**Background**

A regional mapping agency surveys river corridors, quarries and forest from the air. Its field crews need an electric twin-motor, V-tail, fixed-wing mapping drone that one person can carry by estate car and prepare at a field edge. The aircraft will be bought by tender for several districts, so it must work with the cameras, chargers and rail catapults that the crews already have.

**Goals**

- Carry a downward-looking camera, 0.7 kg with its mount.
- Survey at 18 m/s for at least 60 minutes on one charge.
- Have 1,000 W of rated propulsion power from a 21.6 V nominal battery.
- Be set up by one person within 10 minutes, without tools.
- Land on short grass, with no prepared runway.

**Constraints**

- Production: 120 aircraft a year.
- Take-off mass: at most 8 kg, the catapult's limit.
- Span: at most 2.7 m. No piece longer than 1.6 m when packed.
- Catapult: it pushes forwards at two points, 82 mm each side of the centre line and 11 mm above the belly. It accelerates at up to 6 g and releases at 16 m/s.
- Flight loads: 4 g at the full 8 kg.
- Camera: body 68 x 58 mm in plan and 50 mm high; lens 56 mm in diameter and 45 mm long; 1/4-20 tripod socket; 12 V, 8 W.
- Weather: -15 to +35 °C, full sun and light rain. Wing surfaces must stay smooth in the sun.
- Position and radio signals must reach the equipment inside the aircraft.

**Design reasoning**

**What the catapult, the air and the grass ask**

Everything is sized at 8 kg.

- Launch: 8 x 6 x 9.81 = 471 N, half at each pusher.
- Flight: 8 x 4 x 9.81 / 2 = 157 N of lift on each half of the wing.
- Release at 16 m/s: the stall must lie well below this.

**Getting off the rail and back onto grass**

1. *Wing area.* The wing spans 2.4 m, with chords of 295 mm at the root and 237 mm at the winglet. That gives about 0.61 m². With a lift coefficient of 1.2, the stall at 8 kg is √(2 x 78.5 / (1.225 x 0.61 x 1.2)) = 13.2 m/s, which leaves a fifth in hand at release.

2. *Belly landing.* Wheels would catch in grass and add drag all flight. The aircraft slides on two replaceable wear strips instead, and a hollow skid takes a tail-first touch. The wing sits high, so an upright 216 mm propeller clears the ground by about 25 mm. A 254 mm propeller would be more efficient but would leave only 6 mm.

3. *Launch bar.* A 16 x 4 mm aluminium bar crosses the fuselage and stands out about 18 mm each side. If only the tray bearers held it, each end would see 235 N x 56 mm = 13.2 N m. Over 171 mm³ that is 77 MPa, well within the 240 MPa yield of 6061-T6. A hook on the skin would put the push into 1 mm plastic.

**A 2.4 m wing in a 1.6 m space**

4. *Joint.* A one-piece wing cannot be packed, so each panel parts 105 mm from the centre line. A 20 x 16 mm carbon tube carries bending: 157 N x (600 - 63.5) mm = 84 N m, over 464 mm³ is 182 MPa. A round tube alone would let the panel rotate, so a 10 x 8 mm tube lies 100 mm behind it.

5. *Latches.* The tubes carry the flight loads, so toggle latches only stop the panels sliding off: two per wing and one per fin. Beside each latch a rubber pad is squeezed by 6 - 4.1 - 1 = 0.9 mm, which keeps the latch past centre. The plugs mate as the panels slide home.

6. *Spar.* Where the main tube ends, 108 N of lift acts 410 mm outboard. The carbon caps, 8 x 1.2 mm and 32 mm apart, carry 44 N m / 32 mm = 1.4 kN, or 143 MPa.

**Skins for 120 aircraft**

7. *Formed ASA.* A glass-epoxy sandwich would be lighter and stiffer. But the aircraft has six large skins, so 720 a year would each hold a mould through a cure. Vacuum-formed ASA takes minutes and passes radio signals, which carbon skins would block. The wing skins are 0.7 mm and the fuselage 1.0 mm. Each skin needs draft, so the wing has no twist and parts on its chord plane.

8. *Keeping thin skin smooth.* Spruce stringers and plywood webs divide the wing skins into strips mostly under 30 mm wide. The wing is bonded shut at 40 °C, so the skins are taut on cooler days. In the fuselage, plywood frames, two keels and a spine do this work.

9. *Other pieces.* Fins, control surfaces, hatches and fittings are powder-printed PA12, because bosses, pockets and ducts come in one piece without tooling. Closed shells need powder outlets. Bores that locate fins or carry sliding shafts are reamed. Flat plywood and aluminium parts are laser-cut; tabs and half laps locate most of the plywood.

**Thrust and control**

10. *Propulsion.* Two 500 W motors drive the propellers directly and in opposite directions, so their torques cancel. At 15,500 rpm and a thrust coefficient of 0.11, each gives 0.11 x 1.225 x 258² x 0.216⁴ = 20 N. This takes 26 A and about 0.33 N m: above the rated 0.29 N m but below the 0.38 N m peak, so full throttle standing still is for short use. Each controller is good for 40 A. The motor bolts to a plate on a 4 mm firewall. A printed bearer, threaded on the main sleeve and bonded between two ribs, carries it, so the nacelle is only a fairing.

11. *Ailerons.* At 18 m/s and a hinge-moment coefficient of 0.25, a 533 x 63 mm aileron needs 198 x 0.0336 x 0.063 x 0.25 = 0.10 N m. The servo gives 0.20 N m continuously. A 4 g pull needs 2 x 13.2 = 26.4 m/s and so about 0.23 N m, which only its 0.55 N m peak covers. Equal 17 mm arms keep servo and surface angles alike. Each aileron is bonded to a 6 mm carbon shaft in three dry bushes. Its two nylon halves are bonded at both ends, though 35 K of cooling would shorten each by 0.9 mm: one end must be left to slide, or bond and bowing be worked out.

12. *Ruddervators.* They are smaller and use the same servo. Nylon shrinks far more than carbon, so each surface is bonded to its shaft only at the root and slides at the tip. The shaft has 2.5 mm of end room; cooling by 35 K takes about 290 x 0.0001 x 35 = 1.0 mm.

**Balance, camera and wiring**

13. *Heavy items.* The 1.83 kg battery stands in the nose between two stops. The camera sits near the estimated balance point, so changing it hardly moves the balance. It stands on four rubber buffers, with its lens 5 mm above a recessed window that comes out on two screws.

14. *Energy.* 21.6 V x 18 Ah = 389 Wh. With a lift-to-drag ratio of 10 and 55% drive efficiency, 8 kg needs 257 W, plus 13 W for camera and avionics. Using 85% of the charge gives about 73 minutes.

15. *Leads and hoses.* An anti-spark plug isolates the battery. Motor leads run through the wing plugs, and tail leads clip into two frames. The airspeed probe stands 240 mm outboard of the propeller's tip. Its two short hoses end at a sensor inside the wing just beside it, so no hose crosses a joint.

16. *Rain.* At 18 m/s, light rain of about 0.16 g/m³ brings 0.16 x 18 x 0.00037 x 3600 = 4 g of water an hour through the nose inlet, straight at the battery. A plain shrink sleeve is open at its ends and would let it in, so the pack is sealed to IPX4, for about 30 g. At 270 / 21.6 = 12.5 A and about 0.03 ohm it makes 5 W, which its 0.045 m² of sides and top shed at some 10 K above the air. The power board is lacquered, all but its plugs. The nacelles are open round the motors too, and the controllers there have no seal in the model yet: they must be lacquered or bought sealed.

**Making**

- Form, route and paint: fuselage halves and wing skins. Route: keels and spine.
- Laser-cut: frames, ribs, webs, tray, shelf, bar and motor plates.
- Powder-print: shells and fittings.
- Saw: stringers, dowels and tubes. Turn: probe and hatch catches.
- Buy: carbon tubes and caps, motors, servos, latches, battery, camera and avionics.

**Assembly and service**

1. Slot and bond the fuselage skeleton, with battery straps threaded; add the tail cone.
2. Lay it in the right half, fit rims and hatches, and close the left half.
3. Push through the centre sleeves and launch bar; bond the wing stubs. Solder the battery socket's leads to the power board and lacquer it, with its plugs masked. Fit it, the camera, autopilot and radios through the hatches.
4. Build each wing on its spar and close its skins warm; then add nacelle, motor and servo.
5. Build the fins. Mate all panels before fixing sleeves, plugs and latches.
6. Fit the battery through the front hatch; balance; fit propellers last.

In service, the front hatch gives the battery and the middle hatch the camera and most of the avionics. Motor and controller come out forwards.

**Check against the brief**

| Target | Verdict |
|---|---|
| Camera, 0.7 kg | Fits; mount to be tested in landings |
| 18 m/s for 60 min | To be tested; 73 min estimated. At -15 °C the pack must still hold 270 / 0.85 = 318 Wh, or be warmed first |
| 1,000 W, 21.6 V | Met: 2 x 500 W |
| 10 min, no tools | No tools needed; time to be tested |
| Grass landing | To be tested |
| 120 a year | Processes chosen for it; output to be tested |
| 8 kg | To be weighed: budget 6.0 kg, estimate of the pieces 6.87 kg. That is under 8 kg but over budget: pieces must be lightened or the budget raised |
| Span 2.7 m | Met: 2.40 m |
| Packed 1.6 m | Met: fuselage 1.39 m |
| Catapult, 6 g, 16 m/s | Position met: bar ends 91 mm out (for 82) and spans 8.5 to 12.5 mm above the belly (for 11); bar 77 MPa; stall speed and bonded joints to be tested |
| 4 g | Margin not shown: joiner 182 MPa, caps 143 MPa; both must be ordered to a stated compressive strength; bonded wing to be tested |
| Heat, cold, rain | Missed in heat: sun can ripple the skins. In cold, the ailerons' bonds to their shafts are still open. Battery and power board are sealed against rain, the controllers not yet; all to be tested |
| Signals | Plastic skins; reception to be tested |
| Crews' chargers | Open: the buyer must be asked if they charge six lithium-ion cells in series to 25.2 V |

Weak spots:

- Formed skins cost mass, and could ripple if the sun heats them above 40 °C. The strips beside the main sleeves are 41 mm wide. White skin takes up about 300 W/m² of full sun and in still air sheds only some 12 W/m² per kelvin, so on a 35 °C day a parked wing reaches 35 + 300 / 12 = 60 °C. The wing must be closed warmer, so this need is missed. The temperature has to be found on a sunlit panel, and the bonds proved at -15 °C: closed at 60 °C, they would pull (60 + 15) / (40 + 15) = 1.36 times as hard there. The model that follows doesn't have this yet, and it must be settled before release.
- The balance point is estimated at only 5% of the chord ahead of neutral, so each aircraft must be balanced with care. The stops fix the battery, and the model has no place for ballast: one must be added in the nose.
- The open nose inlet admits some rain, which leaves by four belly drains. The battery stands right behind it, and water in a lithium pack can start a fire: a pack whose sealed sleeve is torn must not fly again.
- Panels are fitted to their own fuselage, so a spare wing needs fitting.

design.py (build123d, millimetres) builds the pieces and their assembly, and ends with product, the parts list, where each made piece names the folder of its shop programs. Its other words: bodies: what moves as one, the first standing still; joins: how the copies of a body hold; joints: a tree, each at 0 in the pose drawn; stops: copies that meet at the end of a range; loops: pins that close a linkage; cables: drawn only; order: each copy with the way it comes from, and how far; show: about six seconds of the product at work; yearly: how many are made in a year; spec: the ratings, loads, sizes and flows of such a product; drives: what moves each axis; tools: tool points with their payload; balances: it walks, flies, swims or balances. Part 1 of 4:

FILE: design.py
"""Twin-motor V-tail mapping drone. x runs along the left wing, y aft from the nose, z up from the floor under the belly."""

import functools
import math

from build123d import *


# Walls and gaps
SHELL = 1.0
SKIN = 0.7
WALL, CONE_WALL = 0.8, 0.9
EDGE = 0.8  # half the thickness of a trailing edge
GLUE, SEAM = 0.1, 0.08  # bond lines; the fuselage is two halves, each SEAM short of the centre plane
SLOT_PLAY = 0.2
FIT = 0.15  # on each side of what is bonded in a sintered bore
CLOSE_FIT = 0.05  # across what slides or turns in a reamed bore or a bush
ROOT_GAP = 1  # between a wing or fin and its stub, and between their plugs: a latch draws the panel in by 0.3 as it passes centre
PLY, THIN_PLY = 3, 2
PILOT = 1.7  # for 2.2 tapping screws
M3_CLEAR = 3.4
INSERT, INSERT_BOSS = (4, 4), 8  # M3 heat-set insert (outside, length)

# Fuselage lines: each swells from the nose over (length, fullness) and tapers to the tail from (station, power)
LENGTH, HALF_WIDTH, DECK, KEEL, NOSE_Z = 1378, 80, 160, 1, 87
DECK_SWELL, KEEL_SWELL, SIDE_SWELL = (285, 2.4), (320, 3.3), (145, 2.5)
DECK_TAPER, KEEL_TAPER, SIDE_TAPER = (650, 2), (580, 2.1), (605, 2)
TAIL_DECK, TAIL_KEEL, TAIL_HALF = 96, 71, 32
SQUARENESS, NOSE_SQUARENESS, TAIL_SQUARENESS = 7, 3.6, 4.3
CROWN = 0.045  # deck and belly fall away from the seam, which is the halves' draft
CONE_Y, SPIGOT = 1080, 15  # the tail cone is a piece of its own
INLET_W, INLET_H, INLET_Z = 16, 32, 73
VENTS, VENT_D, VENT_HEAD = [(254, 118), (319, 23), (708, 124)], 4, 6  # (y, z) on each side
SKID_W = 14
WEAR_STRIPS, WEAR_W, WEAR_T = [(130, 416), (490, 760)], 40, 0.8
KEEL_TAPES, DECK_TAPE, BRIDGE_TAPE, TAPE_W, TAPE_T = [(48, 413), (493, 1064)], (604, 1064), (261, 324), 20, 1  # each half laps 10 onto them
KEEL_T, KEEL_DEPTH, FRONT_KEEL_DEPTH, FRONT_KEEL_Y, KEEL_TONGUE = 1.5, 12, 16, 56, 18  # webs behind the tapes, of the shell's own plastic
KEEL_EDGE, KEEL_LAP, LAUNCH_KEEL_LAP = SHELL + TAPE_T + 2 * GLUE, 6, 13  # a web's depth under the skin, and what it keeps where it laps a frame
SPIGOT_BORE, FORK_DEPTH = 2.4, 8  # the depth of the tail cone's bore under the skin, and of the forks in it
DRAINS, DRAIN_D = [(24, 400), (24, 520)], 3  # (x, y) in the belly, on each side
SKID_FORMER = (1320, 83, 24)  # (y, z, air hole)

# Hatches: (front, rear, half width, corner radius, catch)
FRONT_HATCH, MIDDLE_HATCH = (58, 253, 59, 20, 217), (332, 596, 51, 12, 559)
HATCH_GAP, RIM_FLANGE, RIM_LEDGE = 0.4, 7, 6
HATCH_LAND, LEDGE_TOP, LEDGE_BOTTOM, HATCH_RIB = 1.5, 3.5, 4.8, 10  # depths under the deck
HATCH_RIB_T, HATCH_FLANGE, SPINE_X, SEAL_W, SEAL_T = 1.5, 7, 7.5, 5, 3
CATCH_COLLAR, CATCH_HIGH, CATCH_THICK = 10, 8, 3
CATCH_BORE, CATCH_D, CATCH_BOSS = 6.5, 6.45, 7.5
CATCH_RING, CATCH_GROOVE, CATCH_RING_Z = (4, 1.5), (4.1, 2), -3.2  # (bore, cord) and (root, width): squeezed by a fifth
LEAD_IN, LEAD_IN_ANGLE, LEAD_IN_ROUND = 1.5, 20, 0.5  # leads the O-ring into the catch's bore (ISO 3601-2), under the collar
CAM_REACH, CAM_W, CAM_T, CAM_TOP = 34.5, 11, 4, -CATCH_BOSS - 0.2
CATCH_PIN, CATCH_PIN_L, CATCH_PIN_Z = 2, 10, CAM_TOP - CAM_T / 2
CATCH_END = CAM_TOP - CAM_T - 0.8

# Plywood skeleton and what it carries
NOSE_FRAME_Y, LAUNCH_FRAME_Y, WING_FRAME_Y, AFT_FRAME_Y, TAIL_FRAME_Y = 43.5, 269.5, (411.7, 506.7), 660, 870
SILL = 43  # tray and shelf lie on the frames at this height
FLOOR, FLOOR_HALF = SILL + PLY, 55
BEARER_X, BEARER_Y, BEARER_LAP = 25, (72, 305), 24
SIDE_RIB_X, SIDE_RIB_Y, SIDE_RIB_Z, SIDE_RIB_TAB = 63.5, (378, 520), (108, 151), (116, 130)
BAR_Y, BAR_Z, BAR_L, BAR_W, BAR_T = 279.2, 11.5, 182, 16, 4  # the launch bar stands out of both sides
CELL, CELLS = 22, (4, 6)  # pitch and grid of the upright 21700 cells
BATTERY, BATTERY_Y = (CELL * CELLS[0], CELL * CELLS[1], 76), 66  # and the pack's front face
STRAP_Y, STRAP_W, STRAP_T = (100, 164), 20, 1.2
HANDLE = (76, 14)  # (span, height) of the webbing loop on the pack
STOP_Y, STOP_TABS, STOP_TAB_W = (BATTERY_Y - PLY / 2, BATTERY_Y + BATTERY[1] + 1 + PLY / 2), (-15, 15), 14
CLIP_X, AFT_SILL, TAIL_SILL, CLIP_DROP = 25, 54, 28, 3.5  # the tail leads are pressed into keyholes in two frames
XT90, XT90_Y, XT90_POLES = (21, 10.5, 18), 226, 11  # the anti-spark plug stands upright in the front hatch's opening, behind the pack
XT90_FLANGE, XT90_COLLAR, XT90_SCREWS, XT90_POST = (40, 13, 2), 3, 32, 35  # its socket is screwed onto two standoffs
FRAME_HOLES, FRAME_HOLE_D = [(x, 25) for x in (-48, -22, 22, 48)], 16  # on the neutral line of the beam that takes a landing
BOARD, BOARD_Y, BOARD_HOLES, STANDOFF = (84, 62, 1.6), 366, 30.5, 8  # 30.5 square: the usual stack pattern
BATTERY_PADS, MOTOR_PADS, RAIL_PLUG = [(7, -25), (-7, -25)], [(36, -23.6), (36, -16.4)], (29, 26)  # on the board: plus, then minus
CAMERA, CAMERA_Y, LENS = (68, 58, 50), 453, (56, 45)
DAMPER, DAMPER_X, DAMPER_Y, CRADLE_T = 8, 39.5, 28, 3
WINDOW, GLASS, GLASS_Z, GLASS_CLEAR = (88, 72), (62, 2), 5, 54  # the belly's opening (across, along), and the pane in its ring
WINDOW_WALL, RING_TOP, RING_SEAT, RING_SCREWS = 1.2, 7.5, 5.5, [(-37, CAMERA_Y), (37, CAMERA_Y)]
PILOT_BOX, PILOT_Y, PAD = (54, 38, 17), 529, 3
PILOT_SOCKETS, SOCKET = {"wing": (21, -5), "radio": (14, 13), "camera": (18, -14)}, (9, 4.5, 3)  # on its lid, to each side
RADIO, RECEIVER, RADIO_X, RADIO_Y = (26, 36, 11), (20, 32, 9), 27, 570
SWITCH_AT, SWITCH_D = (610, 90), 12  # (y, z) in the right side
AERIAL_AT, AERIAL = (-35, 630), (6, 95)
GNSS, GNSS_Y, GNSS_X, GNSS_DROP = (50, 15), 720, 41, 32  # hung on two screws through the deck

# Wing, in its own frame: y aft from the root's leading edge, z above the chord
WING = Pos(0, 328.5, 132) * Rot(-2, 0, 0)
ROOT, TIP, CHORD, SWEEP = 105, 1131, 295, 58
THICK, CAMBER = 0.125, 0.03  # no washout, so that the skins part on a plane
PANEL = ROOT + ROOT_GAP
FILLET_RUN, FILLET_LEAD, FILLET_TRAIL = 25, 4.5, 23
WINGLET_R, WINGLET_CANT, WINGLET_RUN, WINGLET_LEAD, WINGLET_TRAIL = 48, 56, 100, 245, 269
MAIN_JOINER, REAR_JOINER = (70, 6.5, 20, 16, 750), (170, 8, 10, 8, 400)  # (y, z, outside, bore, length)
SLEEVE_WALL = 1
SPAR_AT, CAP_W, CAP_T, CAP_X = 0.3, 8, 1.2, (139, 1120)
REAR_WEB_Y, RIB_TAB = 218, (3, 9)
RIBS = {"Inner nacelle rib": (243, PLY), "Outer nacelle rib": (277, PLY), "Joiner rib": (377, PLY), "Inner servo rib": (547, THIN_PLY),
        "Outer servo rib": (597, THIN_PLY), "Probe rib": (660, THIN_PLY), "Aileron rib": (857, THIN_PLY), "Tip rib": (1118, THIN_PLY)}
RIB_HOLES, RIB_HOLE_D, LEAD_WINDOW = (0.085, 0.235, 0.355, 0.465, 0.575), 12, (107, 149, 2.5, 13.5)  # shares of the chord
# Spruce stringers and two trailing webs part each skin into strips mostly under 30 wide (41 beside the main sleeve), which stay smooth when the sun warms them.
# The wing is closed in a jig at 40 C, so that on all cooler days its skins are taut
STRINGER, TRAILING_WEB_Y = (3, 6), (243, 266)
STRINGERS = {"Stringer": (CAP_X, (0.41, 0.52, 0.63)), "Inner nose stringer": ((139, 548), (0.14,)), "Outer nose stringer": ((658, 1120), (0.18,))}  # (span, shares of the chord)
ROOT_RIB_END, ROOT_WALL = 138, 2
CONDUIT, CONDUIT_X, CONDUIT_D, CONDUIT_WALL = (140, 8), (274, 549), 10, 1
WING_PLUG, WING_PLUG_NOSE, WING_PLUG_AT, LOOM_HOLE = (40, 12, 12), 6, (126, 8), 18
WING_LATCHES, WING_LATCH_X = [(27, 6), (238, 4.5)], 109  # (y, pocket floor), and the lever's pivot
POCKET_IN, POCKET_OUT, POCKET_W = 23.5, 26.5, 24
ROOT_PAD, ROOT_PAD_SEAT, WING_PADS = (12, 6), 4.1, [(48.5, 3), (200, 7)]  # rubber of 50 Shore A, squeezed by 0.9, keeps each latch past centre with 50 N
LEAD_DOWEL, LEAD_DOWEL_X, LEAD_DOWEL_AT = 6, (276, 1121), (3.8, 0.3)  # backs the skins' seam; its centre is so far behind and above the nose

# Nacelles and propellers, in the wing's frame
MOTOR_X, MOTOR_Z, MOTOR_Y = 260, -2, -20
NACELLE = [(-43, 26, -28, 24), (-17, 27.5, -29.2, 25.4), (9, 28, -29.3, 26.2), (35, 27.5, -28.6, 26.8), (61, 25, -26.6, 27.2), (87, 21, -23.4, 26.6), (113, 16, -19, 23)]  # (y, half width, bottom, top)
NACELLE_BORE, NACELLE_BLEND, NOTCH_W, NOTCH_UPPER, NOTCH_LOWER = 50, 6, 32, 24, 62
MOTOR_D, MOTOR_L, ADAPTER, STUD = 35, 42, 6, 19
MOTOR_HOLES = [(-9.5, 0), (9.5, 0), (0, -12.5), (0, 12.5)]  # M3 on the 19 x 25 cross
PLATE_T, FIREWALL_T, MOUNT_R, PHASE_R = 2, 4, 20.6, 19
FIREWALL_Y, FIREWALL_TURNS = MOTOR_Y + PLATE_T + FIREWALL_T, (-10, 22, 158, 190)  # its rear face, and where on MOUNT_R its screws stand
CHEEK_T, CHEEK_Z, CHEEK_END, LUG_L = 2.8, (-8.5, 8), 89, 12  # the motor bearer
PROP_D, PROP_PITCH, PROP_HUB, PROP_ANGLE = 216, 152, 8, -16
BLADE = [(8, 4.4), (12.5, 3.6), (15.5, 2.8), (17.5, 2.3), (18.5, 2), (18, 1.7), (16, 1.5), (13, 1.3), (9, 1.1), (4, 0.8)]  # (chord, thickness) from hub to tip
ESC, ESC_Y, ESC_Z = (24, 48, 9), -6, -5

# Ailerons and their drives
HINGE_Y, HINGE_Z, AILERON_R, COVE_Y = 232, 5, 8.4, 228
SHAFT, SHAFT_BORE, BEARING_W, BEARING_R, BUSH_D = 6, 4, 4, 6.2, 8  # each bush is bonded in with the shaft through it
LINK_X, ARM, HORN_T, LINK_PIN = 586.5, 17, 1.5, 2
INNER_BEARING_X = LINK_X - HORN_T / 2 - 0.5 - BEARING_W / 2
AILERON_CUT = INNER_BEARING_X - BEARING_W / 2 - 0.2
AILERON_HALF, AILERON_LAND, FEED_D = 266.5, 12, 2
AILERON_X = (LINK_X + HORN_T / 2 + GLUE, LINK_X + HORN_T / 2 + GLUE + AILERON_HALF + BEARING_W + 1)
BEARING_X = [x + AILERON_HALF + 0.5 + BEARING_W / 2 for x in AILERON_X]
AILERON_SHAFT = 550
SERVO, SERVO_AXIS, SERVO_FACE, LUG_T = (10, 30, 30), 7, 3.5, 1.5
SERVO_LUGS, SERVO_LUG_Z = (-26.5, 10.5), -20
SERVO_Y, CLEVIS_W, CLEVIS_L, CLEVIS_THREAD = 82, 5, 15, 5
FORK, PIN_SHOULDER, PIN_THREAD = HORN_T + 0.2, 3.5, 1.6
AILERON_ROD, ROD_SLEEVE, AILERON_RANGE = 130, 110, (-15, 20)
POD_X, POD_Y, POD_Z = (551, 592), (46, 200), -21.5
POD_POSTS, POD_SEAT = [(577, 51.5), (577, 96.5)], POD_Z + 2
SERVO_HATCH = (552.5, 590.5, 48, 100.5)

# Airspeed probe, on the left wing only
PROBE_X, PROBE_Z, PROBE_D, PROBE_TIP, PROBE_SEAT, PROBE_END = 608, 38, 8, 8, 50, 86
PROBE_NOSE, PROBE_SPIGOT, PROBE_MOUTH, PROBE_BORE = (6, 12), (5, 10), (4, 14), (3.4, 30)  # (diameter, length)
STATIC_HOLES, PROBE_DRAIN = (1, 30), (0.8, 13)  # (diameter, distance from the mouth)
PITOT_TUBE, PITOT_TUBE_Y = (2, 0.3), (16, 68)  # (outside, wall)
FOOT_Y, FOOT_W, FOOT_SCREWS, NIPPLE_Y = (54, 100), 19, [(PROBE_X - 6.5, 78), (PROBE_X + 6.5, 78)], (62, 70)  # nipples: static, then pitot
FOOT_TOP, NIPPLE_END, HOSE_HOLE = 23.5, 13, 5.5
SENSOR, SENSOR_BARB, SENSOR_AT = (20, 16, 8), 3.5, (640, sum(NIPPLE_Y) / 2, -3)
SENSOR_HATCH, SENSOR_POSTS, SENSOR_SEAT = (626, 654, 48, 84), [(640, 53), (640, 79)], -7.5  # in the lower skin

# Fins, in their own frame: x along the panel, y as the fuselage's, z toward the inner face
FIN = Pos(0, 0, 59) * Rot(0, -42, 0)
FIN_ROOT, FIN_TIP, FIN_ROUND, FIN_THICK = 93, 380, 50, 0.1
FIN_LEAD, FIN_TRAIL = (1114, 1174), (1382, 1349)  # at root and tip
ROOT_SLANT = 0.16  # the root follows the fuselage's taper
RUDDER_Y, RUDDER_END, RUDDER_SHAFT = 1299, 344, 287
RUDDER_LAND, RUDDER_LEAD_IN = 12, (7.5, 2)  # the tip slides on the shaft in this land, behind a cone (mouth, depth)
SHAFT_POCKET = 10  # in the fin's tip, with room for the fin to shrink past the shaft's end
FIN_LINK_X, FIN_SERVO_Y, KNUCKLE_X = 77, 1259, 90
RUDDER_ROD, RUDDER_RANGE = 20, (-20, 20)
FIN_TUBE, FIN_PIN = (1203, 8, 6, 22, 262), (1143, 4, 0, 72, 112)  # (y, outside, bore, from, to)
FIN_PIN_Z = -3  # off the middle plane, so that a fin fits its own side only
FIN_RIBS = (126, 190, 255)
FIN_LATCH, FIN_PAD_Y = (93, 1165, 2), 1187
FIN_PLUG, FIN_PLUG_NOSE, FIN_PLUG_AT = (10, 5, 10), 5, (76, 1219)  # at the socket's face

# Toggle latch 40 x 15 and its catch plate
LATCH_T, LATCH_WIRE, LATCH_W, LATCH_PIVOT, LATCH_BAIL, LATCH_HOOK = 0.8, 1.8, 15, 5, 3.6, 13.2
LATCH_HOLES, HOOK_HOLES = [(-9, 0), (-22, 0)], [(6, -4.25), (6, 4.25)]

ADD, CUT, KEEP = Mode.ADD, Mode.SUBTRACT, Mode.INTERSECT
UPRIGHT = (Align.CENTER, Align.CENTER, Align.MIN)


# Features and placing

def block(x0, x1, y0, y1, z0, z1, mode=ADD):
    """A box between these faces, in the part that is being built."""
    with Locations((x0, y0, z0)):
        Box(x1 - x0, y1 - y0, z1 - z0, align=Align.MIN, mode=mode)


def barrel(start, end, d, mode=ADD):
    """A cylinder from point to point, in the part that is being built."""
    way = Vector(end) - Vector(start)
    with Locations(Plane(start, z_dir=way)):
        Cylinder(d / 2, way.length, align=UPRIGHT, mode=mode)


def window(u0, u1, v0, v1, radius=0, mode=CUT):
    """A rectangle between these edges, in the sketch that is being drawn."""
    with Locations(((u0 + u1) / 2, (v0 + v1) / 2)):
        if radius:
            RectangleRounded(u1 - u0, v1 - v0, radius, mode=mode)
        else:
            Rectangle(u1 - u0, v1 - v0, mode=mode)


def holes(places, d):
    with Locations(*places):
        Circle(d / 2, mode=CUT)


def plate(sketch, thickness):
    """A flat piece, centred on its sketch."""
    with BuildPart() as flat:
        extrude(sketch, amount=thickness / 2, both=True)
    return flat.part


def curve(points):
    return Edge.make_spline(points, parameters=list(range(len(points))))


def loop(*runs):
    """A closed wire: a curve through each run of points, and straight lines between the runs."""
    edges = []
    for run, following in zip(runs, runs[1:] + runs[:1]):
        if len(run) > 1:
            edges.append(curve(run))
        if (Vector(run[-1]) - Vector(following[0])).length > 1e-6:
            edges.append(Edge.make_line(run[-1], following[0]))
    return Wire(edges)


def ring(points):
    """A closed wire through points that end where they began, in four arcs."""
    quarter = len(points) // 4
    return loop(*(points[k * quarter:(k + 1) * quarter + 1] for k in range(4)))


def steps(first, last, count):
    return [first + (last - first) * k / count for k in range(count + 1)]


def other_hand(part):
    return part.mirror(Plane.YZ)


def facing(point, way):
    return Plane(point, z_dir=way).location


def twin(place, across="X"):
    """A place on the left and its mirror image, for a piece that is symmetric across its own X (or Y, or Z), or for a handed pair."""
    plane = Plane(place)
    origin, x_dir, z_dir = (Vector(-v.X, v.Y, v.Z) for v in (plane.origin, plane.x_dir, plane.z_dir))
    return [place, Plane(origin, x_dir=-x_dir if across == "X" else x_dir, z_dir=-z_dir if across == "Z" else z_dir).location]


def twins(places, across="X"):
    """All the places on the left, then all on the right."""
    return [twin(place, across)[side] for side in (0, 1) for place in places]


def spot(place, x=0, y=0, z=0):
    return (place * Pos(x, y, z)).position


# The fuselage's surface

def hull_surface(y, turn):
    """The outer skin at station y, so many degrees round from the middle of the deck."""
    def swell(length, fullness):
        return math.sqrt(1 - (1 - min(y / length, 1)) ** fullness)

    def taper(start, power):
        return (max(y - start, 0) / (LENGTH - start)) ** power

    top = NOSE_Z + (DECK - NOSE_Z) * swell(*DECK_SWELL) - (DECK - TAIL_DECK) * taper(*DECK_TAPER)
    bottom = NOSE_Z - (NOSE_Z - KEEL) * swell(*KEEL_SWELL) + (TAIL_KEEL - KEEL) * taper(*KEEL_TAPER)
    half = HALF_WIDTH * swell(*SIDE_SWELL) - (HALF_WIDTH - TAIL_HALF) * taper(*SIDE_TAPER)
    n = SQUARENESS - (SQUARENESS - NOSE_SQUARENESS) * max(1 - y / 300, 0) ** 3 - (SQUARENESS - TAIL_SQUARENESS) * taper(700, 2)
    across, up = math.sin(math.radians(turn)), math.cos(math.radians(turn))
    reach = (abs(across) ** n + abs(up) ** n) ** (-1 / n)
    x = half * reach * across
    high = (top - bottom) / 2 - CROWN * abs(x)
    return Vector(x, y, (top + bottom) / 2 + high * reach * up)


def hull_normal(y, turn):
    here = hull_surface(y, turn)
    return (hull_surface(y, turn + 0.01) - hull_surface(y, turn - 0.01)).cross(hull_surface(y + 0.01, turn) - here).normalized()


def hull_point(y, turn, inset=0.0):
    return hull_surface(y, turn) - hull_normal(y, turn) * inset


def hull_turn(y, x=None, z=None):
    """The turn at which the deck reaches this x, or the side this z."""
    low, high = 0, 90 if z is None else 180
    for _ in range(30):
        point = hull_surface(y, middle := (low + high) / 2)
        low, high = (middle, high) if (point.X < x if z is None else point.Z > z) else (low, middle)
    return low


def hull_stations(front, rear):
    """Close together at the nose, even along the body."""
    if front < 200:
        return [v * v for v in steps(math.sqrt(front), math.sqrt(rear), max(round((math.sqrt(rear) - math.sqrt(front)) / 1.1), 5))]
    return steps(front, rear, max(round((rear - front) / 40), 3))


def hull_run(y, first, last, inset, flat):
    """Points round a section; flat keeps them in one plane, for the ends of a loft."""
    points = [hull_point(y, turn, inset) for turn in steps(first, last, max(round(abs(last - first) / 7.5), 3))]
    level = sum(p.Y for p in points) / len(points) if y < 1 else y
    return [Vector(p.X, level, p.Z) for p in points] if flat else points


def hull_loft(front, rear, section):
    stations = hull_stations(front, rear)
    return Solid.make_loft([section(y, y in (stations[0], stations[-1])) for y in stations])


def hull(front, rear, inset=0.0):
    """The fuselage as a solid, less inset all round."""
    return hull_loft(front, rear, lambda y, flat: ring(hull_run(y, -180, 180, inset, flat)))


def half_hull(front, rear, inset=0.0, past=10, draft=0.0):
    """Its left side, which runs on past the seam."""
    def section(y, flat):
        run = hull_run(y, 0, 180, inset, flat)
        return loop(run, [run[-1] + (-past, 0, -draft)], [run[0] + (-past, 0, draft)])

    return hull_loft(front, rear, section)


def hull_layer(front, rear, outer, inner, middle=0, reach=67.5):
    """What lies between two depths under the skin, to each side of the deck's middle (0) or the keel (180)."""
    runs = [(middle - reach, middle, outer), (middle, middle + reach, outer), (middle + reach, middle, inner), (middle, middle - reach, inner)]
    return hull_loft(front, rear, lambda y, flat: loop(*(hull_run(y, *run, flat) for run in runs)))


def deck_height(y):
    return hull_surface(y, 0).Z


def catch_seat(hatch):
    """The level pad under a catch's collar, just proud of the deck."""
    return deck_height(hatch[4] + CATCH_COLLAR / 2) + 0.1


# Wing sections

def foil(u, lead, chord, side, thick=THICK, camber=CAMBER):
    """(y, z) on the upper (1) or lower (-1) face of a four-digit section, at the share u of its chord."""
    half = 5 * thick * (0.2969 * math.sqrt(u) - 0.126 * u - 0.3516 * u ** 2 + 0.2843 * u ** 3 - 0.1036 * u ** 4)
    line = camber * ((0.8 * u - u * u) / 0.16 if u < 0.4 else (0.2 + 0.8 * u - u * u) / 0.36)
    return Vector(lead + u * chord, chord * (line + side * half) + side * EDGE * u)


def foil_run(x, lead, chord, side, inset=0.0, share=(0, 1), **shape):
    """Points along one face at span x, from nose to tail."""
    run = []
    for root in steps(math.sqrt(share[0]), math.sqrt(share[1]), 14):
        here = foil(root ** 2, lead, chord, side, **shape)
        along = (foil((root + 1e-6) ** 2, lead, chord, side, **shape) - here).normalized()
        run.append(Vector(x, here.X + side * along.Y * inset, here.Y - side * along.X * inset))
    return run


def foil_loop(x, lead, chord, inset=0.0, share=(0, 1), **shape):
    upper, lower = (foil_run(x, lead, chord, side, inset, share, **shape) for side in (1, -1))
    if share[0] == 0:
        upper[0] = lower[0] = Vector(x, lead + inset, 0)
    return loop(upper, lower[::-1])


def planform(x):
    """The wing's leading edge and chord."""
    lead = SWEEP * (x - ROOT) / (TIP - ROOT)
    return lead, CHORD - lead


def wing_z(x, y, side):
    lead, chord = planform(x)
    return foil((y - lead) / chord, lead, chord, side).Y


def wing_body(x0, x1, inset=0.0, share=(0, 1)):
    return Solid.make_loft([foil_loop(x, *planform(x), inset, share) for x in (x0, x1)], ruled=True)


def spar_y(x):
    lead, chord = planform(x)
    return lead + SPAR_AT * chord


def spar_z(x, side):
    """The edge of the spar's web, under its cap."""
    return wing_z(x, spar_y(x), side) - side * (SKIN + 0.25 + CAP_T + GLUE / 2)


def fin_section(x):
    """The fin's leading edge, chord and thickness; all three close in at the rounded tip."""
    share = (x - FIN_ROOT) / (FIN_TIP - FIN_ROOT)
    full = math.sqrt(1 - (max(x - FIN_TIP + FIN_ROUND, 0) / FIN_ROUND) ** 3)
    lead = FIN_LEAD[0] + (FIN_LEAD[1] - FIN_LEAD[0]) * share + 100 * (1 - full)
    trail = FIN_TRAIL[0] + (FIN_TRAIL[1] - FIN_TRAIL[0]) * share - 22 * (1 - full)
    return lead, trail - lead, FIN_THICK * (0.2 + 0.8 * full)


def fin_z(x, y):
    lead, chord, thick = fin_section(x)
    return foil((y - lead) / chord, lead, chord, 1, thick, 0).Y


def fin_body(stations, inset=0.0, share=(0, 1)):
    return Solid.make_loft([foil_loop(x, lead, chord, inset, share, thick=thick, camber=0) for x in stations for lead, chord, thick in [fin_section(x)]])


def fin_root(y):
    return FIN_ROOT - ROOT_SLANT * (y - FIN_LEAD[0])


def beyond_fin_root(offset, side):
    """All that lies outboard (1) or inboard (-1) of the fin's root plane, moved out by offset."""
    corners = [(fin_root(y) + offset + reach, y, -100) for y, reach in ((1000, 0), (1500, 0), (1500, side * 500), (1000, side * 500))]
    return Solid.extrude(Face(Wire.make_polygon(corners)), (0, 0, 200))


def flap_loop(x, radius, trail, drop, inset=0.0):
    """A control surface's section about its hinge: a round nose, and flat faces that meet the trailing edge at (trail, -drop)."""
    length, lean = math.hypot(trail, drop), math.atan2(-drop, trail)
    wedge = math.asin((radius - EDGE) / length)
    nose, tip = radius - inset, EDGE if not inset else 0.5
    length = (nose - tip) / math.sin(wedge)

    def point(centre, r, turn):
        return Vector(x, centre * math.cos(lean) + r * math.cos(lean + turn), centre * math.sin(lean) + r * math.sin(lean + turn))

    flank = math.pi / 2 - wedge
    corners = [point(0, nose, -flank), point(length, tip, -flank), point(length, tip, flank), point(0, nose, flank)]
    return Wire([Edge.make_three_point_arc(corners[3], point(0, nose, math.pi), corners[0]), *(Edge.make_line(a, b) for a, b in zip(corners, corners[1:]))])


# Fuselage

def hatch_outline(hatch, grown, inner=None):
    """A hatch's opening seen from above, grown all round; with inner, a band along its edge."""
    front, rear, half, radius, _ = hatch
    with BuildSketch(Plane.XY.offset(NOSE_Z)) as outline:
        for by, mode in ((grown, ADD), (inner, CUT)):
            if by is not None:
                window(-half - by, half + by, front - by, rear + by, max(radius + by, 2), mode)
    return outline.sketch


def hatch_layer(hatch, outer, inner, outline):
    with BuildPart() as layer:
        add(hull_layer(hatch[0] - 14, hatch[1] + 14, outer, inner))
        extrude(outline, amount=DECK, mode=KEEP)
    return layer.part


def side_holes():
    """(y, z, diameter) of the round holes in each side, for the joiner sleeves and the wing loom."""
    through = [(*MAIN_JOINER[:2], MAIN_JOINER[2] + 2 * SLEEVE_WALL + SLOT_PLAY), (*REAR_JOINER[:2], REAR_JOINER[2] + 2 * SLEEVE_WALL + SLOT_PLAY), (*WING_PLUG_AT, LOOM_HOLE)]
    return [(p.Y, p.Z, d) for y, z, d in through for p in [spot(WING, 0, y, z)]]


def on_hull(y, **where):
    turn = hull_turn(y, **where)
    return facing(hull_surface(y, turn), hull_normal(y, turn))


def gnss_screw_place():
    return on_hull(GNSS_Y, x=GNSS_X)


def vent_places():
    return [on_hull(y, z=z) for y, z in VENTS]


def drain_places():
    return [facing(hull_surface(y, turn), hull_normal(y, turn)) for x, y in DRAINS for turn in [180 - hull_turn(y, x=x)]]


def window_outline(grown):
    """The camera's opening in the belly, seen from above and grown all round."""
    with BuildSketch() as outline:
        with Locations((0, CAMERA_Y)):
            SlotOverall(WINDOW[0] + 2 * grown, WINDOW[1] + 2 * grown)
    return outline.sketch


@functools.cache
def make_left_fuselage_half():
    with BuildPart() as half:
        add(half_hull(0.02, CONE_Y + 20))
        add(half_hull(0.02, CONE_Y + 30, SHELL, 15), mode=CUT)
        block(SEAM, 2 * HALF_WIDTH, -10, CONE_Y, -10, 2 * DECK, KEEP)
        for hatch in (FRONT_HATCH, MIDDLE_HATCH):
            extrude(hatch_outline(hatch, 0), amount=DECK, mode=CUT)
        with BuildSketch(Plane.XZ.offset(5)):
            with Locations((0, INLET_Z)):
                SlotOverall(INLET_H, INLET_W, rotation=90)
        extrude(amount=-40, mode=CUT)
        with BuildSketch(Plane.YZ.offset(HALF_WIDTH / 2)):
            for y, z, d in side_holes():
                with Locations((y, z)):
                    Circle(d / 2)
            with Locations((BAR_Y, BAR_Z)):
                SlotCenterToCenter(BAR_W, BAR_T + SLOT_PLAY)
        extrude(amount=HALF_WIDTH, mode=CUT)
        extrude(window_outline(0), amount=15, mode=CUT)
        with Locations(*drain_places()):
            Cylinder(DRAIN_D / 2, 10, mode=CUT)
        with Locations(gnss_screw_place()):
            Cylinder(M3_CLEAR / 2, 10, mode=CUT)
        with Locations(*vent_places()):
            Cylinder(VENT_D / 2, 10, mode=CUT)
    return half.part


def switch_place():
    return twin(on_hull(SWITCH_AT[0], z=SWITCH_AT[1]))[1]


def make_right_fuselage_half():
    with BuildPart() as half:
        add(other_hand(make_left_fuselage_half()))
        with Locations(switch_place()):
            Cylinder((SWITCH_D + 0.2) / 2, 10, mode=CUT)  # for the arming switch
    return half.part


def hatch_rim(hatch):
    """A flange bonded under the deck, a sunk ledge for the seal, and a keeper whose ramp draws the catch's cam down."""
    rear = hatch[1]
    flat, mouth = catch_seat(hatch) + CAM_TOP, deck_height(rear - RIM_LEDGE) - LEDGE_BOTTOM - 0.7
    with BuildPart() as rim:
        add(hatch_layer(hatch, SHELL + GLUE, 2.6, hatch_outline(hatch, RIM_FLANGE, 0)))
        add(hatch_layer(hatch, 2, LEDGE_TOP + 0.5, hatch_outline(hatch, 1.8, 0.1)))
        add(hatch_layer(hatch, LEDGE_TOP, LEDGE_BOTTOM, hatch_outline(hatch, 2, -RIM_LEDGE)))
        with BuildSketch(Plane.XZ.offset(-rear - 1)):
            Polygon((-19, mouth), (-6, flat), (8, flat), (8, mouth + 1.2), (-19, mouth + 0.6), align=None)
        extrude(amount=RIM_LEDGE + 0.8)
    return rim.part


def catch_bore_section(hatch):
    """Half a section of the catch's bore. Its mouth is a cone with rounded edges, wider than the O-ring on its stud."""
    seat, bore, rim = catch_seat(hatch), CATCH_BORE / 2, CATCH_COLLAR / 2
    mouth, end = bore + LEAD_IN * math.tan(math.radians(LEAD_IN_ANGLE)), seat - CATCH_BOSS - 1
    with BuildSketch(Plane.XZ.offset(-hatch[4])) as section:
        Polygon((0, end), (bore, end), (bore, seat - LEAD_IN), (mouth, seat), (rim, seat), (rim, seat + 1), (0, seat + 1), align=None)
        fillet([corner for corner in section.vertices() if corner.Y > end + 1 and 0 < corner.X < rim], LEAD_IN_ROUND)
    return section.sketch


def hatch_cover(hatch, flanged=False):
    """Flush with the deck. Under it lie four ribs (flanged on the long hatch), a tongue that hooks under the rim, and the catch's boss and stops."""
    front, rear, half, radius, catch = hatch
    inside, seat, half_rib = RIM_LEDGE + 1.5, catch_seat(hatch), HATCH_RIB_T / 2
    with BuildSketch(Plane.XY.offset(NOSE_Z)) as ribs:
        for x in (inside + half_rib - half, half - inside - half_rib):
            window(x - half_rib, x + half_rib, front + radius + 2, rear - radius - 2, mode=ADD)
        for x, end in ((-SPINE_X, catch - CAM_W / 2), (SPINE_X, rear - inside - 2)):  # the short spine stops the open cam
            window(x - half_rib, x + half_rib, front + inside + 2, end, mode=ADD)
        window(CAM_W / 2, SPINE_X, catch + 12, catch + 24, mode=ADD)  # and this pad the shut one
    with BuildSketch(Plane.XY.offset(NOSE_Z)) as flanges:
        for side in (-1, 1):
            with Locations((side * (half - inside - half_rib - HATCH_FLANGE / 2), (front + rear) / 2)):
                Rectangle(HATCH_FLANGE, rear - front - 2 * radius - 6)
            window(side * SPINE_X - HATCH_FLANGE / 2, side * SPINE_X + HATCH_FLANGE / 2, front + inside + 12, catch - 12, mode=ADD)
    with BuildSketch(Plane.XY.offset(NOSE_Z)) as land:
        window(-half + HATCH_GAP + 0.1, half - HATCH_GAP - 0.1, front + HATCH_GAP + 0.1, rear - HATCH_GAP - 0.1, radius - HATCH_GAP - 0.1, ADD)
        window(inside + 3 - half, half - inside - 3, front + inside + 3, catch - 12, 6)
    with BuildSketch(Plane.XY.offset(NOSE_Z)) as riser:
        window(-11, 11, front + inside + 0.5, front + inside + 5, mode=ADD)
    with BuildSketch(Plane.XY.offset(NOSE_Z)) as tongue:
        window(-12, 12, front + 2, front + inside + 5.5, 3, ADD)
    with BuildPart() as cover:
        add(hatch_layer(hatch, 0, SHELL, hatch_outline(hatch, -HATCH_GAP)))
        add(hatch_layer(hatch, 0.3, HATCH_LAND, land.sketch))
        add(hatch_layer(hatch, 0.7, HATCH_RIB, ribs.sketch))
        if flanged:
            add(hatch_layer(hatch, HATCH_RIB - 1.2, HATCH_RIB + 0.3, flanges.sketch))
        add(hatch_layer(hatch, 1.2, LEDGE_BOTTOM + 0.8, riser.sketch))
        add(hatch_layer(hatch, LEDGE_BOTTOM + 0.05, LEDGE_BOTTOM + 1.6, tongue.sketch))
        block(-SPINE_X, SPINE_X, catch - 9, catch + 8, seat - CATCH_BOSS, seat - 1.3)
        barrel((0, catch, seat - 2), (0, catch, seat), CATCH_COLLAR + 1)  # a level pad for the collar
        revolve(catch_bore_section(hatch), Axis((0, catch, 0), (0, 0, 1)), mode=CUT)
    return cover.part


def hatch_seal(hatch):
    """Foam tape, which the hatch squeezes by a third."""
    return hatch_layer(hatch, LEDGE_TOP - SEAL_T, LEDGE_TOP, hatch_outline(hatch, -0.7, -0.7 - SEAL_W))


def make_front_hatch():
    return hatch_cover(FRONT_HATCH)


def make_middle_hatch():
    return hatch_cover(MIDDLE_HATCH, flanged=True)


def make_front_hatch_rim():
    return hatch_rim(FRONT_HATCH)


def make_middle_hatch_rim():
    return hatch_rim(MIDDLE_HATCH)


def make_hatch_catch():
    """A quarter-turn stud with a wing; z = 0 is the underside of its collar."""
    root, wide = CATCH_GROOVE
    with BuildPart() as catch:
        Cylinder(CATCH_COLLAR / 2, CATCH_HIGH, align=UPRIGHT)
        barrel((0, 0, CATCH_END), (0, 0, 0), CATCH_D)
        chamfer(catch.edges().group_by(Axis.Z)[0], 0.5)
        chamfer(catch.edges().group_by(Axis.Z)[-1], 0.5)
        with BuildSketch(Plane.XY.offset(CATCH_RING_Z)):
            Circle(CATCH_COLLAR / 2)
            Circle(root / 2, mode=CUT)
        extrude(amount=wide / 2, both=True, mode=CUT)
        for side in (-1, 1):
            with Locations((side * (CATCH_THICK + CATCH_COLLAR) / 2, 0, 2)):
                Box(CATCH_COLLAR, 2 * CATCH_COLLAR, CATCH_HIGH, align=UPRIGHT, mode=CUT)
        barrel((0, -CATCH_D, CATCH_PIN_Z), (0, CATCH_D, CATCH_PIN_Z), CATCH_PIN, CUT)
    return catch.part


def make_catch_cam():
    """Pinned to the stud, it swings under the rim's keeper. The pin is driven on into the slot to free it."""
    with BuildPart() as cam:
        with BuildSketch():
            with Locations((0, (CAM_REACH - CAM_W / 2) / 2)):
                SlotOverall(CAM_REACH + CAM_W / 2, CAM_W, rotation=90)
            window(-2, 2, 8, CAM_REACH - 9, 1.5)
            Circle(CATCH_BORE / 2, mode=CUT)
        extrude(amount=CAM_T / 2, both=True)
        barrel((0, -CAM_W, 0), (0, 10, 0), CATCH_PIN, CUT)
    return cam.part


def make_nose_inlet():
    """Lines the oval in the nose, and leads the cooling air through the nose frame. The halves lap onto the strap behind their seam."""
    with BuildPart() as strap:
        add(half_hull(0.02, CONE_Y + 30, SHELL + GLUE, 15))
        block(-1, TAPE_W / 2, -5, NOSE_FRAME_Y - PLY / 2 - GLUE, 0, DECK, KEEP)
        add(half_hull(0.02, CONE_Y + 30, SHELL + GLUE + 1.2, 15), mode=CUT)
    with BuildPart() as inlet:
        with BuildSketch(Plane.XZ.offset(5)):
            with Locations((0, INLET_Z)):
                SlotOverall(INLET_H - 2 * FIT, INLET_W - 2 * FIT, rotation=90)
        extrude(amount=-(NOSE_FRAME_Y + PLY / 2 + 6))
        add(half_hull(0.02, CONE_Y + 20), mode=KEEP)
        add(strap.part)
        with BuildSketch(Plane.XZ.offset(5)):
            with Locations((0, INLET_Z)):
                SlotOverall(INLET_H - 2.3, INLET_W - 2.3, rotation=90)
        extrude(amount=-60, mode=CUT)
        split(bisect_by=Plane.YZ)
        mirror(about=Plane.YZ)
    return inlet.part


def make_vent_bush():
    with BuildPart() as bush:
        barrel((0, 0, -3), (0, 0, 0), VENT_D - GLUE)
        barrel((0, 0, 0), (0, 0, 0.8), VENT_HEAD)
        chamfer(bush.edges().sort_by(Axis.Z)[0], 0.3)
        chamfer(bush.edges().sort_by(Axis.Z)[-1], 0.5)
        Cylinder(1.1, 10, mode=CUT)
    return bush.part


def wear_strip(front, rear):
    """Abrasion tape over the belly's seam."""
    turn = math.degrees(math.atan(WEAR_W / 2 / HALF_WIDTH))
    return hull_layer(front, rear, -GLUE - WEAR_T, -GLUE, 180, turn)


def seam_tape(front, rear, middle):
    """A stiff ASA tape across the inside of the seam, at the deck (0) or the keel (180); the halves close onto it up the slope of their crown."""
    turn = math.degrees(math.atan(TAPE_W / 2 / HALF_WIDTH))
    return hull_layer(front, rear, SHELL + GLUE, SHELL + GLUE + TAPE_T, middle, turn)


def latch_tub(x, y, floor, side, top=40):
    """The walls and floor round a latch pocket, and the bosses for its screws; side -1 is the hook's end."""
    block(x - POCKET_IN - 1.2, x + POCKET_OUT + 1.2, y - POCKET_W / 2 - 1.2, y + POCKET_W / 2 + 1.2, floor - 1.5, top)
    for px, py in latch_screws(x, y, side):
        barrel((px, py, floor - 7), (px, py, floor - 1), 6)


def latch_pocket(x, y, floor, side, top=45):
    with BuildSketch(Plane.XY.offset(floor)) as pocket:
        window(x - POCKET_IN, x + POCKET_OUT, y - POCKET_W / 2, y + POCKET_W / 2, 2, ADD)
    extrude(pocket.sketch, amount=top, mode=CUT)
    for px, py in latch_screws(x, y, side):
        barrel((px, py, floor - 6.4), (px, py, floor + 1), PILOT, CUT)


def latch_screws(x, y, side):
    return [(x - u, y + v) for u, v in LATCH_HOLES] if side > 0 else [(x - LATCH_HOOK - u, y + v) for u, v in HOOK_HOLES]


def plug_seat(x0, x1, y, z, size, grown, mode):
    block(x0, x1, y - size[0] / 2 - grown, y + size[0] / 2 + grown, z - size[1] / 2 - grown, z + size[1] / 2 + grown, mode)


def stub_body(stations, inset=0.0, share=(0, 1)):
    """The root section, drawn out fore and aft into a fillet toward the fuselage."""
    sections = []
    for x in stations:
        flare = (max(ROOT - x, 0) / FILLET_RUN) ** 2
        runs = [foil_run(x, 0, CHORD, side, inset, share) for side in (1, -1)]
        if share[0] == 0:
            runs[0][0] = runs[1][0] = Vector(x, inset, 0)
        upper, lower = ([p + (0, flare * (FILLET_TRAIL * (p.Y / CHORD) ** 4 - FILLET_LEAD * (1 - p.Y / CHORD) ** 8), 0) for p in run] for run in runs)
        sections.append(loop(upper, lower[::-1]))
    return Solid.make_loft(sections)


@functools.cache
def make_left_wing_stub():
    """Fairs the wing into the fuselage, and holds the hooks, the socket and the sleeves' ends."""
    with BuildPart() as inside:
        for y, floor in WING_LATCHES:
            latch_tub(WING_LATCH_X, y, floor, -1)
        for y, z, d, *_ in (MAIN_JOINER, REAR_JOINER):
            barrel((60, y, z), (ROOT + 5, y, z), d + 2 * SLEEVE_WALL + 3.4)
        plug_seat(ROOT - WING_PLUG[2] - 1.5, ROOT + 5, *WING_PLUG_AT, WING_PLUG, 1.5, ADD)
    with BuildPart() as stub:
        add(stub_body(steps(55, ROOT, 5)))
        add(stub_body(steps(53, ROOT - ROOT_WALL, 5), 1.2, (0.004, 0.94)) - inside.part, mode=CUT)
        add(half_hull(290, 780, -GLUE).moved(WING.inverse()), mode=CUT)
        block(50, 63, -10, CHORD, 0, 40, CUT)  # no feather edge on the deck
        for y, floor in WING_LATCHES:
            latch_pocket(WING_LATCH_X, y, floor, -1)
        for y, z, d, *_ in (MAIN_JOINER, REAR_JOINER):
            barrel((50, y, z), (ROOT + 1, y, z), d + 2 * SLEEVE_WALL + 2 * FIT, CUT)
        plug_seat(ROOT - WING_PLUG[2], ROOT + 1, *WING_PLUG_AT, WING_PLUG, FIT, CUT)
        plug_seat(ROOT - WING_PLUG[2] - 3, ROOT, *WING_PLUG_AT, WING_PLUG, -1.5, CUT)
    return stub.part


def make_right_wing_stub():
    return other_hand(make_left_wing_stub())


def fin_sockets():
    """(inner end, y, z, diameter) of the reamed sockets for a fin's tube and pin."""
    return [(start - 2, y, z, d + CLOSE_FIT) for (y, d, _, start, _), z in ((FIN_TUBE, 0), (FIN_PIN, FIN_PIN_Z))]


def tail_cone(stock):
    """Plugs into the fuselage, carries both fins on short stubs, and lets the cooling air out at its end. With stock, the sockets are so much smaller."""
    blunt, tube_y = LENGTH - 18, FIN_TUBE[0]
    plug_x, plug_y = FIN_PLUG_AT

    def cone(inset, front, rear):
        middle = Vector(0, 0, (TAIL_DECK + TAIL_KEEL) / 2)
        rings = []
        for y in steps(blunt, rear, 4):
            shrink = 0.25 * ((y - blunt) / (LENGTH - blunt)) ** 2
            rings.append([p - Vector(p.X * 0.6, 0, p.Z - middle.Z) * shrink for p in hull_run(y, -180, 180, inset * (1 + 2 * shrink), True)])
        return hull(front, blunt, inset) + Solid.make_loft([ring(points) for points in rings])

    def both(part):
        return [part.moved(FIN), other_hand(part.moved(FIN))]

    with BuildPart() as fittings:
        latch_tub(*FIN_LATCH, -1, 30)
        for end, y, z, d in fin_sockets():
            barrel((end, y, z), (100, y, z), d + 3.4)
        plug_seat(plug_x - FIN_PLUG[2] - 2.5, 100, plug_y, 0, FIN_PLUG, 1.2, ADD)
    with BuildPart() as bores:
        for end, y, z, d in fin_sockets():
            barrel((end, y, z), (110, y, z), d - stock)
            barrel((end - 6, y, z), (end + 0.5, y, z), d + 0.6)  # the reamer runs out here
        plug_seat(plug_x - FIN_PLUG[2] - 1, 110, plug_y, 0, FIN_PLUG, FIT, ADD)
        plug_seat(plug_x - FIN_PLUG[2] - 4, plug_x, plug_y, 0, FIN_PLUG, -0.7, ADD)
        x, y, floor = FIN_LATCH
        block(x - POCKET_IN, x + POCKET_OUT, y - POCKET_W / 2, y + POCKET_W / 2, floor, 40)
        for px, py in latch_screws(x, y, -1):
            barrel((px, py, floor - 6.4), (px, py, floor + 1), PILOT)
    with BuildPart() as web:  # one ties the two sockets to the walls, and one backs the skid
        with BuildSketch(Plane.XZ.offset(-tube_y)):
            window(-80, 80, 20, 140, mode=ADD)
            holes([(0, 104)], 28)
            holes([(0, 54)], 14)
            holes([(-34, 66), (34, 66)], 18)
        extrude(amount=0.6, both=True)
        with BuildSketch(Plane.XZ.offset(-SKID_FORMER[0])):
            window(-50, 50, 50, 120, mode=ADD)
            holes([(0, SKID_FORMER[1])], SKID_FORMER[2])
        extrude(amount=0.5, both=True)
    with BuildPart() as forks:  # the tongues of keel and spine are bonded into these
        add(hull(CONE_Y - SPIGOT + 0.5, CONE_Y + 2, SPIGOT_BORE - 0.6))
        add(hull(CONE_Y - SPIGOT - 2, CONE_Y + 6, SPIGOT_BORE + FORK_DEPTH), mode=CUT)
        block(-KEEL_T / 2 - 1.4, KEEL_T / 2 + 1.4, CONE_Y - 20, CONE_Y + 20, 0, DECK, KEEP)
        block(-KEEL_T / 2 - FIT, KEEL_T / 2 + FIT, CONE_Y - 20, CONE_Y + 20, 0, DECK, CUT)
    with BuildPart() as room:
        add(cone(CONE_WALL, CONE_Y + 4, LENGTH + 0.3))
        add(both(fin_body((40, 100), CONE_WALL, (0.01, 0.68)) & beyond_fin_root(-ROOT_WALL, -1)))
        add([*both(fittings.part), web.part], mode=CUT)
    with BuildPart() as tail:
        add(cone(0, CONE_Y + GLUE, LENGTH))
        add(both(fin_body((30, 110)) & beyond_fin_root(0, -1)))
        add(hull(CONE_Y - SPIGOT, CONE_Y + 2, SHELL + GLUE))
        add(room.part, mode=CUT)
        add(hull(CONE_Y - SPIGOT - 2, CONE_Y + 6, SPIGOT_BORE), mode=CUT)
        add(forks.part)
        add(both(bores.part), mode=CUT)
    return tail.part


def make_tail_cone():
    return tail_cone(0)


def make_tail_skid():
    """A hollow bumper under the tail, which takes the first touch of a belly landing."""
    def bumper(inset):
        with BuildPart() as solid:
            with BuildSketch(Plane.YZ) as side:
                Polygon((1215, 52), (1295, 17), (1358, 14), (1366, 80), (1215, 80), align=None)
                fillet(side.vertices().sort_by(Axis.Y)[:2], 22)
                offset(amount=-inset)
            extrude(amount=SKID_W / 2 - inset, both=True)
            fillet([e for e in solid.edges() if abs(e.center().X) > 1 and e.center().Z < 60], 4.5 - inset)
        return solid.part

    with BuildPart() as skid:
        add(bumper(0))
        add(bumper(1.5), mode=CUT)
        add(hull(1190, LENGTH, -GLUE), mode=CUT)
    return skid.part


# Wing

def wing_skin(side, probe=False):
    """The upper (1) or lower (-1) skin; the two are bonded together on the chord plane."""
    with BuildPart() as skin:
        add(Solid.make_loft([loop(foil_run(x, *planform(x), side), foil_run(x, *planform(x), side, SKIN)[::-1]) for x in steps(PANEL, TIP, 4)]))
        block(ROOT - 10, TIP + 10, -10, SWEEP + 10, -SEAM, SEAM, CUT)
        extrude(skin_cuts(side, probe), amount=40, both=True, mode=CUT)
        for (x, y), d in probe_holes() if probe and side > 0 else []:
            barrel((x, y, 10), (x, y, 30), d, CUT)
    return skin.part


def skin_cuts(side, probe):
    """What the router takes out of a skin, seen from above."""
    with BuildSketch() as cuts:
        window(AILERON_CUT, TIP + 10, COVE_Y, CHORD + 10, 2, ADD)
        window(MOTOR_X - NOTCH_W / 2, MOTOR_X + NOTCH_W / 2, -20, NOTCH_UPPER if side > 0 else NOTCH_LOWER, 8, ADD)
        if side > 0:
            for y, _ in WING_LATCHES:
                window(ROOT - 10, WING_LATCH_X + POCKET_OUT, y - POCKET_W / 2, y + POCKET_W / 2, 2, ADD)
        else:
            window(*SERVO_HATCH, 2, ADD)
            window(AILERON_CUT, LINK_X + 3, REAR_WEB_Y + 2, COVE_Y + 10, 2, ADD)  # for the horn
            if probe:
                window(*SENSOR_HATCH, 2, ADD)
    return cuts.sketch


def probe_holes():
    return [*(((PROBE_X, y), HOSE_HOLE) for y in NIPPLE_Y), *((place, 2.4) for place in FOOT_SCREWS)]


def make_left_upper_skin():
    return wing_skin(1, probe=True)


def make_right_upper_skin():
    return other_hand(wing_skin(1))


def make_left_lower_skin():
    return wing_skin(-1, probe=True)


def make_right_lower_skin():
    return other_hand(wing_skin(-1))

def winglet_section(run, inset=0.0, share=(0, 1)):
    """The section so far along the winglet: it bends up, then runs straight."""
    done = run / WINGLET_RUN
    cant = min(run / WINGLET_R, math.radians(WINGLET_CANT))
    straight = run - cant * WINGLET_R
    place = Pos(TIP + GLUE + WINGLET_R * math.sin(cant) + straight * math.cos(cant), 0, WINGLET_R * (1 - math.cos(cant)) + straight * math.sin(cant))
    lead = SWEEP + (WINGLET_LEAD - SWEEP) * done ** 1.5
    trail = CHORD + (WINGLET_TRAIL - CHORD) * done ** 2
    return foil_loop(0, lead, trail - lead, inset, share, thick=THICK - 0.03 * done, camber=CAMBER * (1 - done)).moved(place * Rot(0, -math.degrees(cant), 0))


@functools.cache
def make_left_winglet():
    with BuildPart() as winglet:
        add(Solid.make_loft([winglet_section(run) for run in steps(0, WINGLET_RUN, 12)]))
        add(wing_body(TIP - 9, TIP + 1, SKIN + GLUE, (0, 0.64)))  # spigot
        add(Solid.make_loft([winglet_section(run, 1.1 + run / 200, (0.045, 0.88)) for run in steps(2, 70, 8)]), mode=CUT)
        add(wing_body(TIP - 10, TIP + 4, 3, (0.03, 0.61)), mode=CUT)
    return winglet.part


def make_right_winglet():
    return other_hand(make_left_winglet())


def nacelle_body(inset, rows):
    sections = []
    for y, half, bottom, top in rows:
        points = [Vector(MOTOR_X + (half - inset) * math.sin(a), y, (top + bottom) / 2 - ((top - bottom) / 2 - inset) * math.cos(a)) for a in steps(0, 2 * math.pi, 32)]
        sections.append(ring(points))
    return Solid.make_loft(sections)


def nacelle_half_width(y, z):
    ahead, behind = next(pair for pair in zip(NACELLE, NACELLE[1:]) if y <= pair[1][0])
    _, half, bottom, top = (a + (b - a) * (y - ahead[0]) / (behind[0] - ahead[0]) for a, b in zip(ahead, behind))
    return half * math.sqrt(1 - ((2 * z - top - bottom) / (top - bottom)) ** 2)


def nacelle_blend(way):
    """The hollow fillet between the wing and the nacelle's outer (1) or inner (-1) side; it runs round the leading edge, and is the land for the bond."""
    lead, chord = planform(MOTOR_X + way * 28)
    sections = []
    for root in steps(-0.4, 0.48, 16):  # the root of the chord's share, negative on the lower face
        here, ahead, behind = (foil(r * r, lead, chord, math.copysign(1, r)) for r in (root, root - 1e-3, root + 1e-3))
        out = (behind - ahead).normalized().rotate(Axis.Z, 90)
        size = NACELLE_BLEND * (1 - 0.72 * (root / (0.48 if root > 0 else 0.4)) ** 2)

        def point(high, beside):
            y, z, _ = here + out * high
            return Vector(MOTOR_X + way * (nacelle_half_width(y, z) + beside), y, z)

        toe, top = point(0.7, size), point(size, -0.3)
        hollow = (toe + top) * 0.3 + point(0.7, 0) * 0.4
        corners = [top, point(size, -3), point(-1, -3), Vector(toe.X, *tuple(point(-1, 0))[1:]), toe]
        sections.append(Wire([Edge.make_three_point_arc(toe, hollow, top), *(Edge.make_line(a, b) for a, b in zip(corners, corners[1:]))]))
    return Solid.make_loft(sections)


@functools.cache
def make_left_nacelle():
    """A fairing that slides over the motor bearer and the leading edge. Air enters round the motor, passes the controller, and leaves under the wing."""
    with BuildPart() as nacelle:
        add(nacelle_body(0, NACELLE))
        add([nacelle_blend(way) for way in (1, -1)])
        with BuildPart(mode=CUT):
            add(nacelle_body(1.1, [*NACELLE[:-1], (NACELLE[-1][0] + 1, *NACELLE[-1][1:])]))
            block(MOTOR_X - 40, MOTOR_X + 40, -60, FIREWALL_Y, -40, 40, CUT)
        barrel((MOTOR_X, -50, MOTOR_Z), (MOTOR_X, FIREWALL_Y + 1, MOTOR_Z), NACELLE_BORE, CUT)
        add(wing_body(MOTOR_X - 40, MOTOR_X + 40, -GLUE), mode=CUT)
        block(MOTOR_X - 40, MOTOR_X + 40, 58, 130, wing_z(MOTOR_X - 28, 58, -1) - GLUE, 0, CUT)
        block(MOTOR_X - 40, MOTOR_X + 40, 84, 130, 0, 40, CUT)  # its tail ends in an edge that can be sintered
    return nacelle.part


def make_right_nacelle():
    return other_hand(make_left_nacelle())


def make_aileron_half():
    """Two of these, bonded on one shaft, make an aileron."""
    section = (AILERON_R, CHORD - HINGE_Y, HINGE_Z)
    with BuildPart() as aileron:
        extrude(Face(flap_loop(-AILERON_HALF / 2, *section)), amount=AILERON_HALF, dir=(1, 0, 0))
        bays = steps(-AILERON_HALF / 2 + 1.5, AILERON_HALF / 2 - 1.5, 4)
        lands = [way * (AILERON_HALF - AILERON_LAND) / 2 for way in (-1, 1)]
        with BuildPart(mode=CUT):
            for x0, x1 in zip(bays, bays[1:]):
                extrude(Face(flap_loop(x0 + 0.5, *section, WALL)), amount=x1 - x0 - 1, dir=(1, 0, 0))
            for x in lands:  # the nose is solid at both ends, for the shaft's bond
                block(x - AILERON_LAND / 2, x + AILERON_LAND / 2, -AILERON_R, BEARING_R, -AILERON_R, AILERON_R, CUT)
        for x in lands:  # adhesive is fed in here, from the side that lies in the cove
            barrel((x, 0, 0), (x, -AILERON_R - 1, 0), FEED_D, CUT)
        barrel((-AILERON_HALF, 0, 0), (AILERON_HALF, 0, 0), SHAFT + 2 * FIT, CUT)
        barrel((-AILERON_HALF, 26, -2), (AILERON_HALF, 26, -2), 5, CUT)  # lets the powder out
    return aileron.part


@functools.cache
def make_left_servo_pod():
    """Covers the aileron servo and its rod, which leaves at the open rear."""
    (x0, x1), (y0, y1) = POD_X, POD_Y

    def tub(inset):
        with BuildPart() as solid:
            with BuildSketch(Plane.XY.offset(POD_Z + inset)) as plan:
                Polygon((x0 + inset, y0 + inset), (x1 - inset, y0 + inset), (x1 - inset, y1 + inset), (x1 - 12 + 1.5 * inset, y1 + inset), (x0 + inset, 110), align=None)
                fillet(plan.vertices().sort_by(Axis.Y)[:2], 2.5 - inset)
                fillet(plan.vertices().group_by(Axis.X)[0].sort_by(Axis.Y)[-1], 40 - inset)
            extrude(amount=20 + inset)
            with BuildSketch(Plane.YZ.offset(x0 - 1)):
                Polygon((110, POD_Z + inset), (y1 + 10, POD_Z + inset), (y1 + 10, POD_Z + 5 + inset), align=None)
            extrude(amount=x1 - x0 + 2, mode=CUT)
        return solid.part

    with BuildPart() as pod:
        add(tub(0))
        add(tub(1), mode=CUT)
        add(wing_body(x0 - 10, x1 + 10, -0.15), mode=CUT)
        for x, y in POD_POSTS:
            barrel((x, y, POD_Z + 0.5), (x, y, POD_SEAT + 1), 6.8)
            barrel((x, y, POD_Z - 1), (x, y, POD_SEAT), 4.6, CUT)  # the heads lie flush, clear of the grass
            barrel((x, y, POD_Z), (x, y, POD_SEAT + 2), 2.4, CUT)
        barrel(((x0 + x1) / 2, y0 - 1, POD_Z + 5), ((x0 + x1) / 2, y0 + 2, POD_Z + 5), 3, CUT)  # vent
    return pod.part


def make_right_servo_pod():
    return other_hand(make_left_servo_pod())


def make_airspeed_probe():
    """A pitot-static head, along z from its mouth, with +y down. The mouth's chamber drains; four holes feed the static chamber round the pitot tube."""
    length = PROBE_SEAT - PROBE_TIP
    end = length + PROBE_SPIGOT[1]
    with BuildPart() as probe:
        Cone(PROBE_NOSE[0] / 2, PROBE_D / 2, PROBE_NOSE[1], align=UPRIGHT)
        barrel((0, 0, PROBE_NOSE[1]), (0, 0, length), PROBE_D)
        barrel((0, 0, length), (0, 0, end), PROBE_SPIGOT[0])
        chamfer(probe.edges().group_by(Axis.Z)[-1], 0.3)
        barrel((0, 0, 0), (0, 0, end), PITOT_TUBE[0] + GLUE, CUT)
        for (d, deep), face in ((PROBE_MOUTH, Pos()), (PROBE_BORE, head_down(0, 0, end))):
            with Locations(face):
                Cylinder(d / 2, deep, align=UPRIGHT, mode=CUT)
                with Locations((0, 0, deep)):
                    Cone(d / 2, 0, 0.3 * d, align=UPRIGHT, mode=CUT)
        Cone(PROBE_MOUTH[0] / 2 + 0.5, PROBE_MOUTH[0] / 2, 0.5, align=UPRIGHT, mode=CUT)
        for x, y, d, z in probe_cross_holes():
            barrel((0, 0, z), (x * PROBE_D, y * PROBE_D, z), d, CUT)
    return probe.part


def probe_cross_holes():
    """(direction x and y, diameter, distance from the mouth) of the drain and the static holes."""
    return [(0, 1, *PROBE_DRAIN), *((x, y, *STATIC_HOLES) for x, y in ((1, 0), (0, 1), (-1, 0), (0, -1)))]


def make_pitot_tube():
    """Its mouth stands free in the probe's chamber, ahead of the drain, so that water runs past it."""
    outside, wall = PITOT_TUBE
    return washer(outside - 2 * wall, outside, 0, PITOT_TUBE_Y[1] - PITOT_TUBE_Y[0])
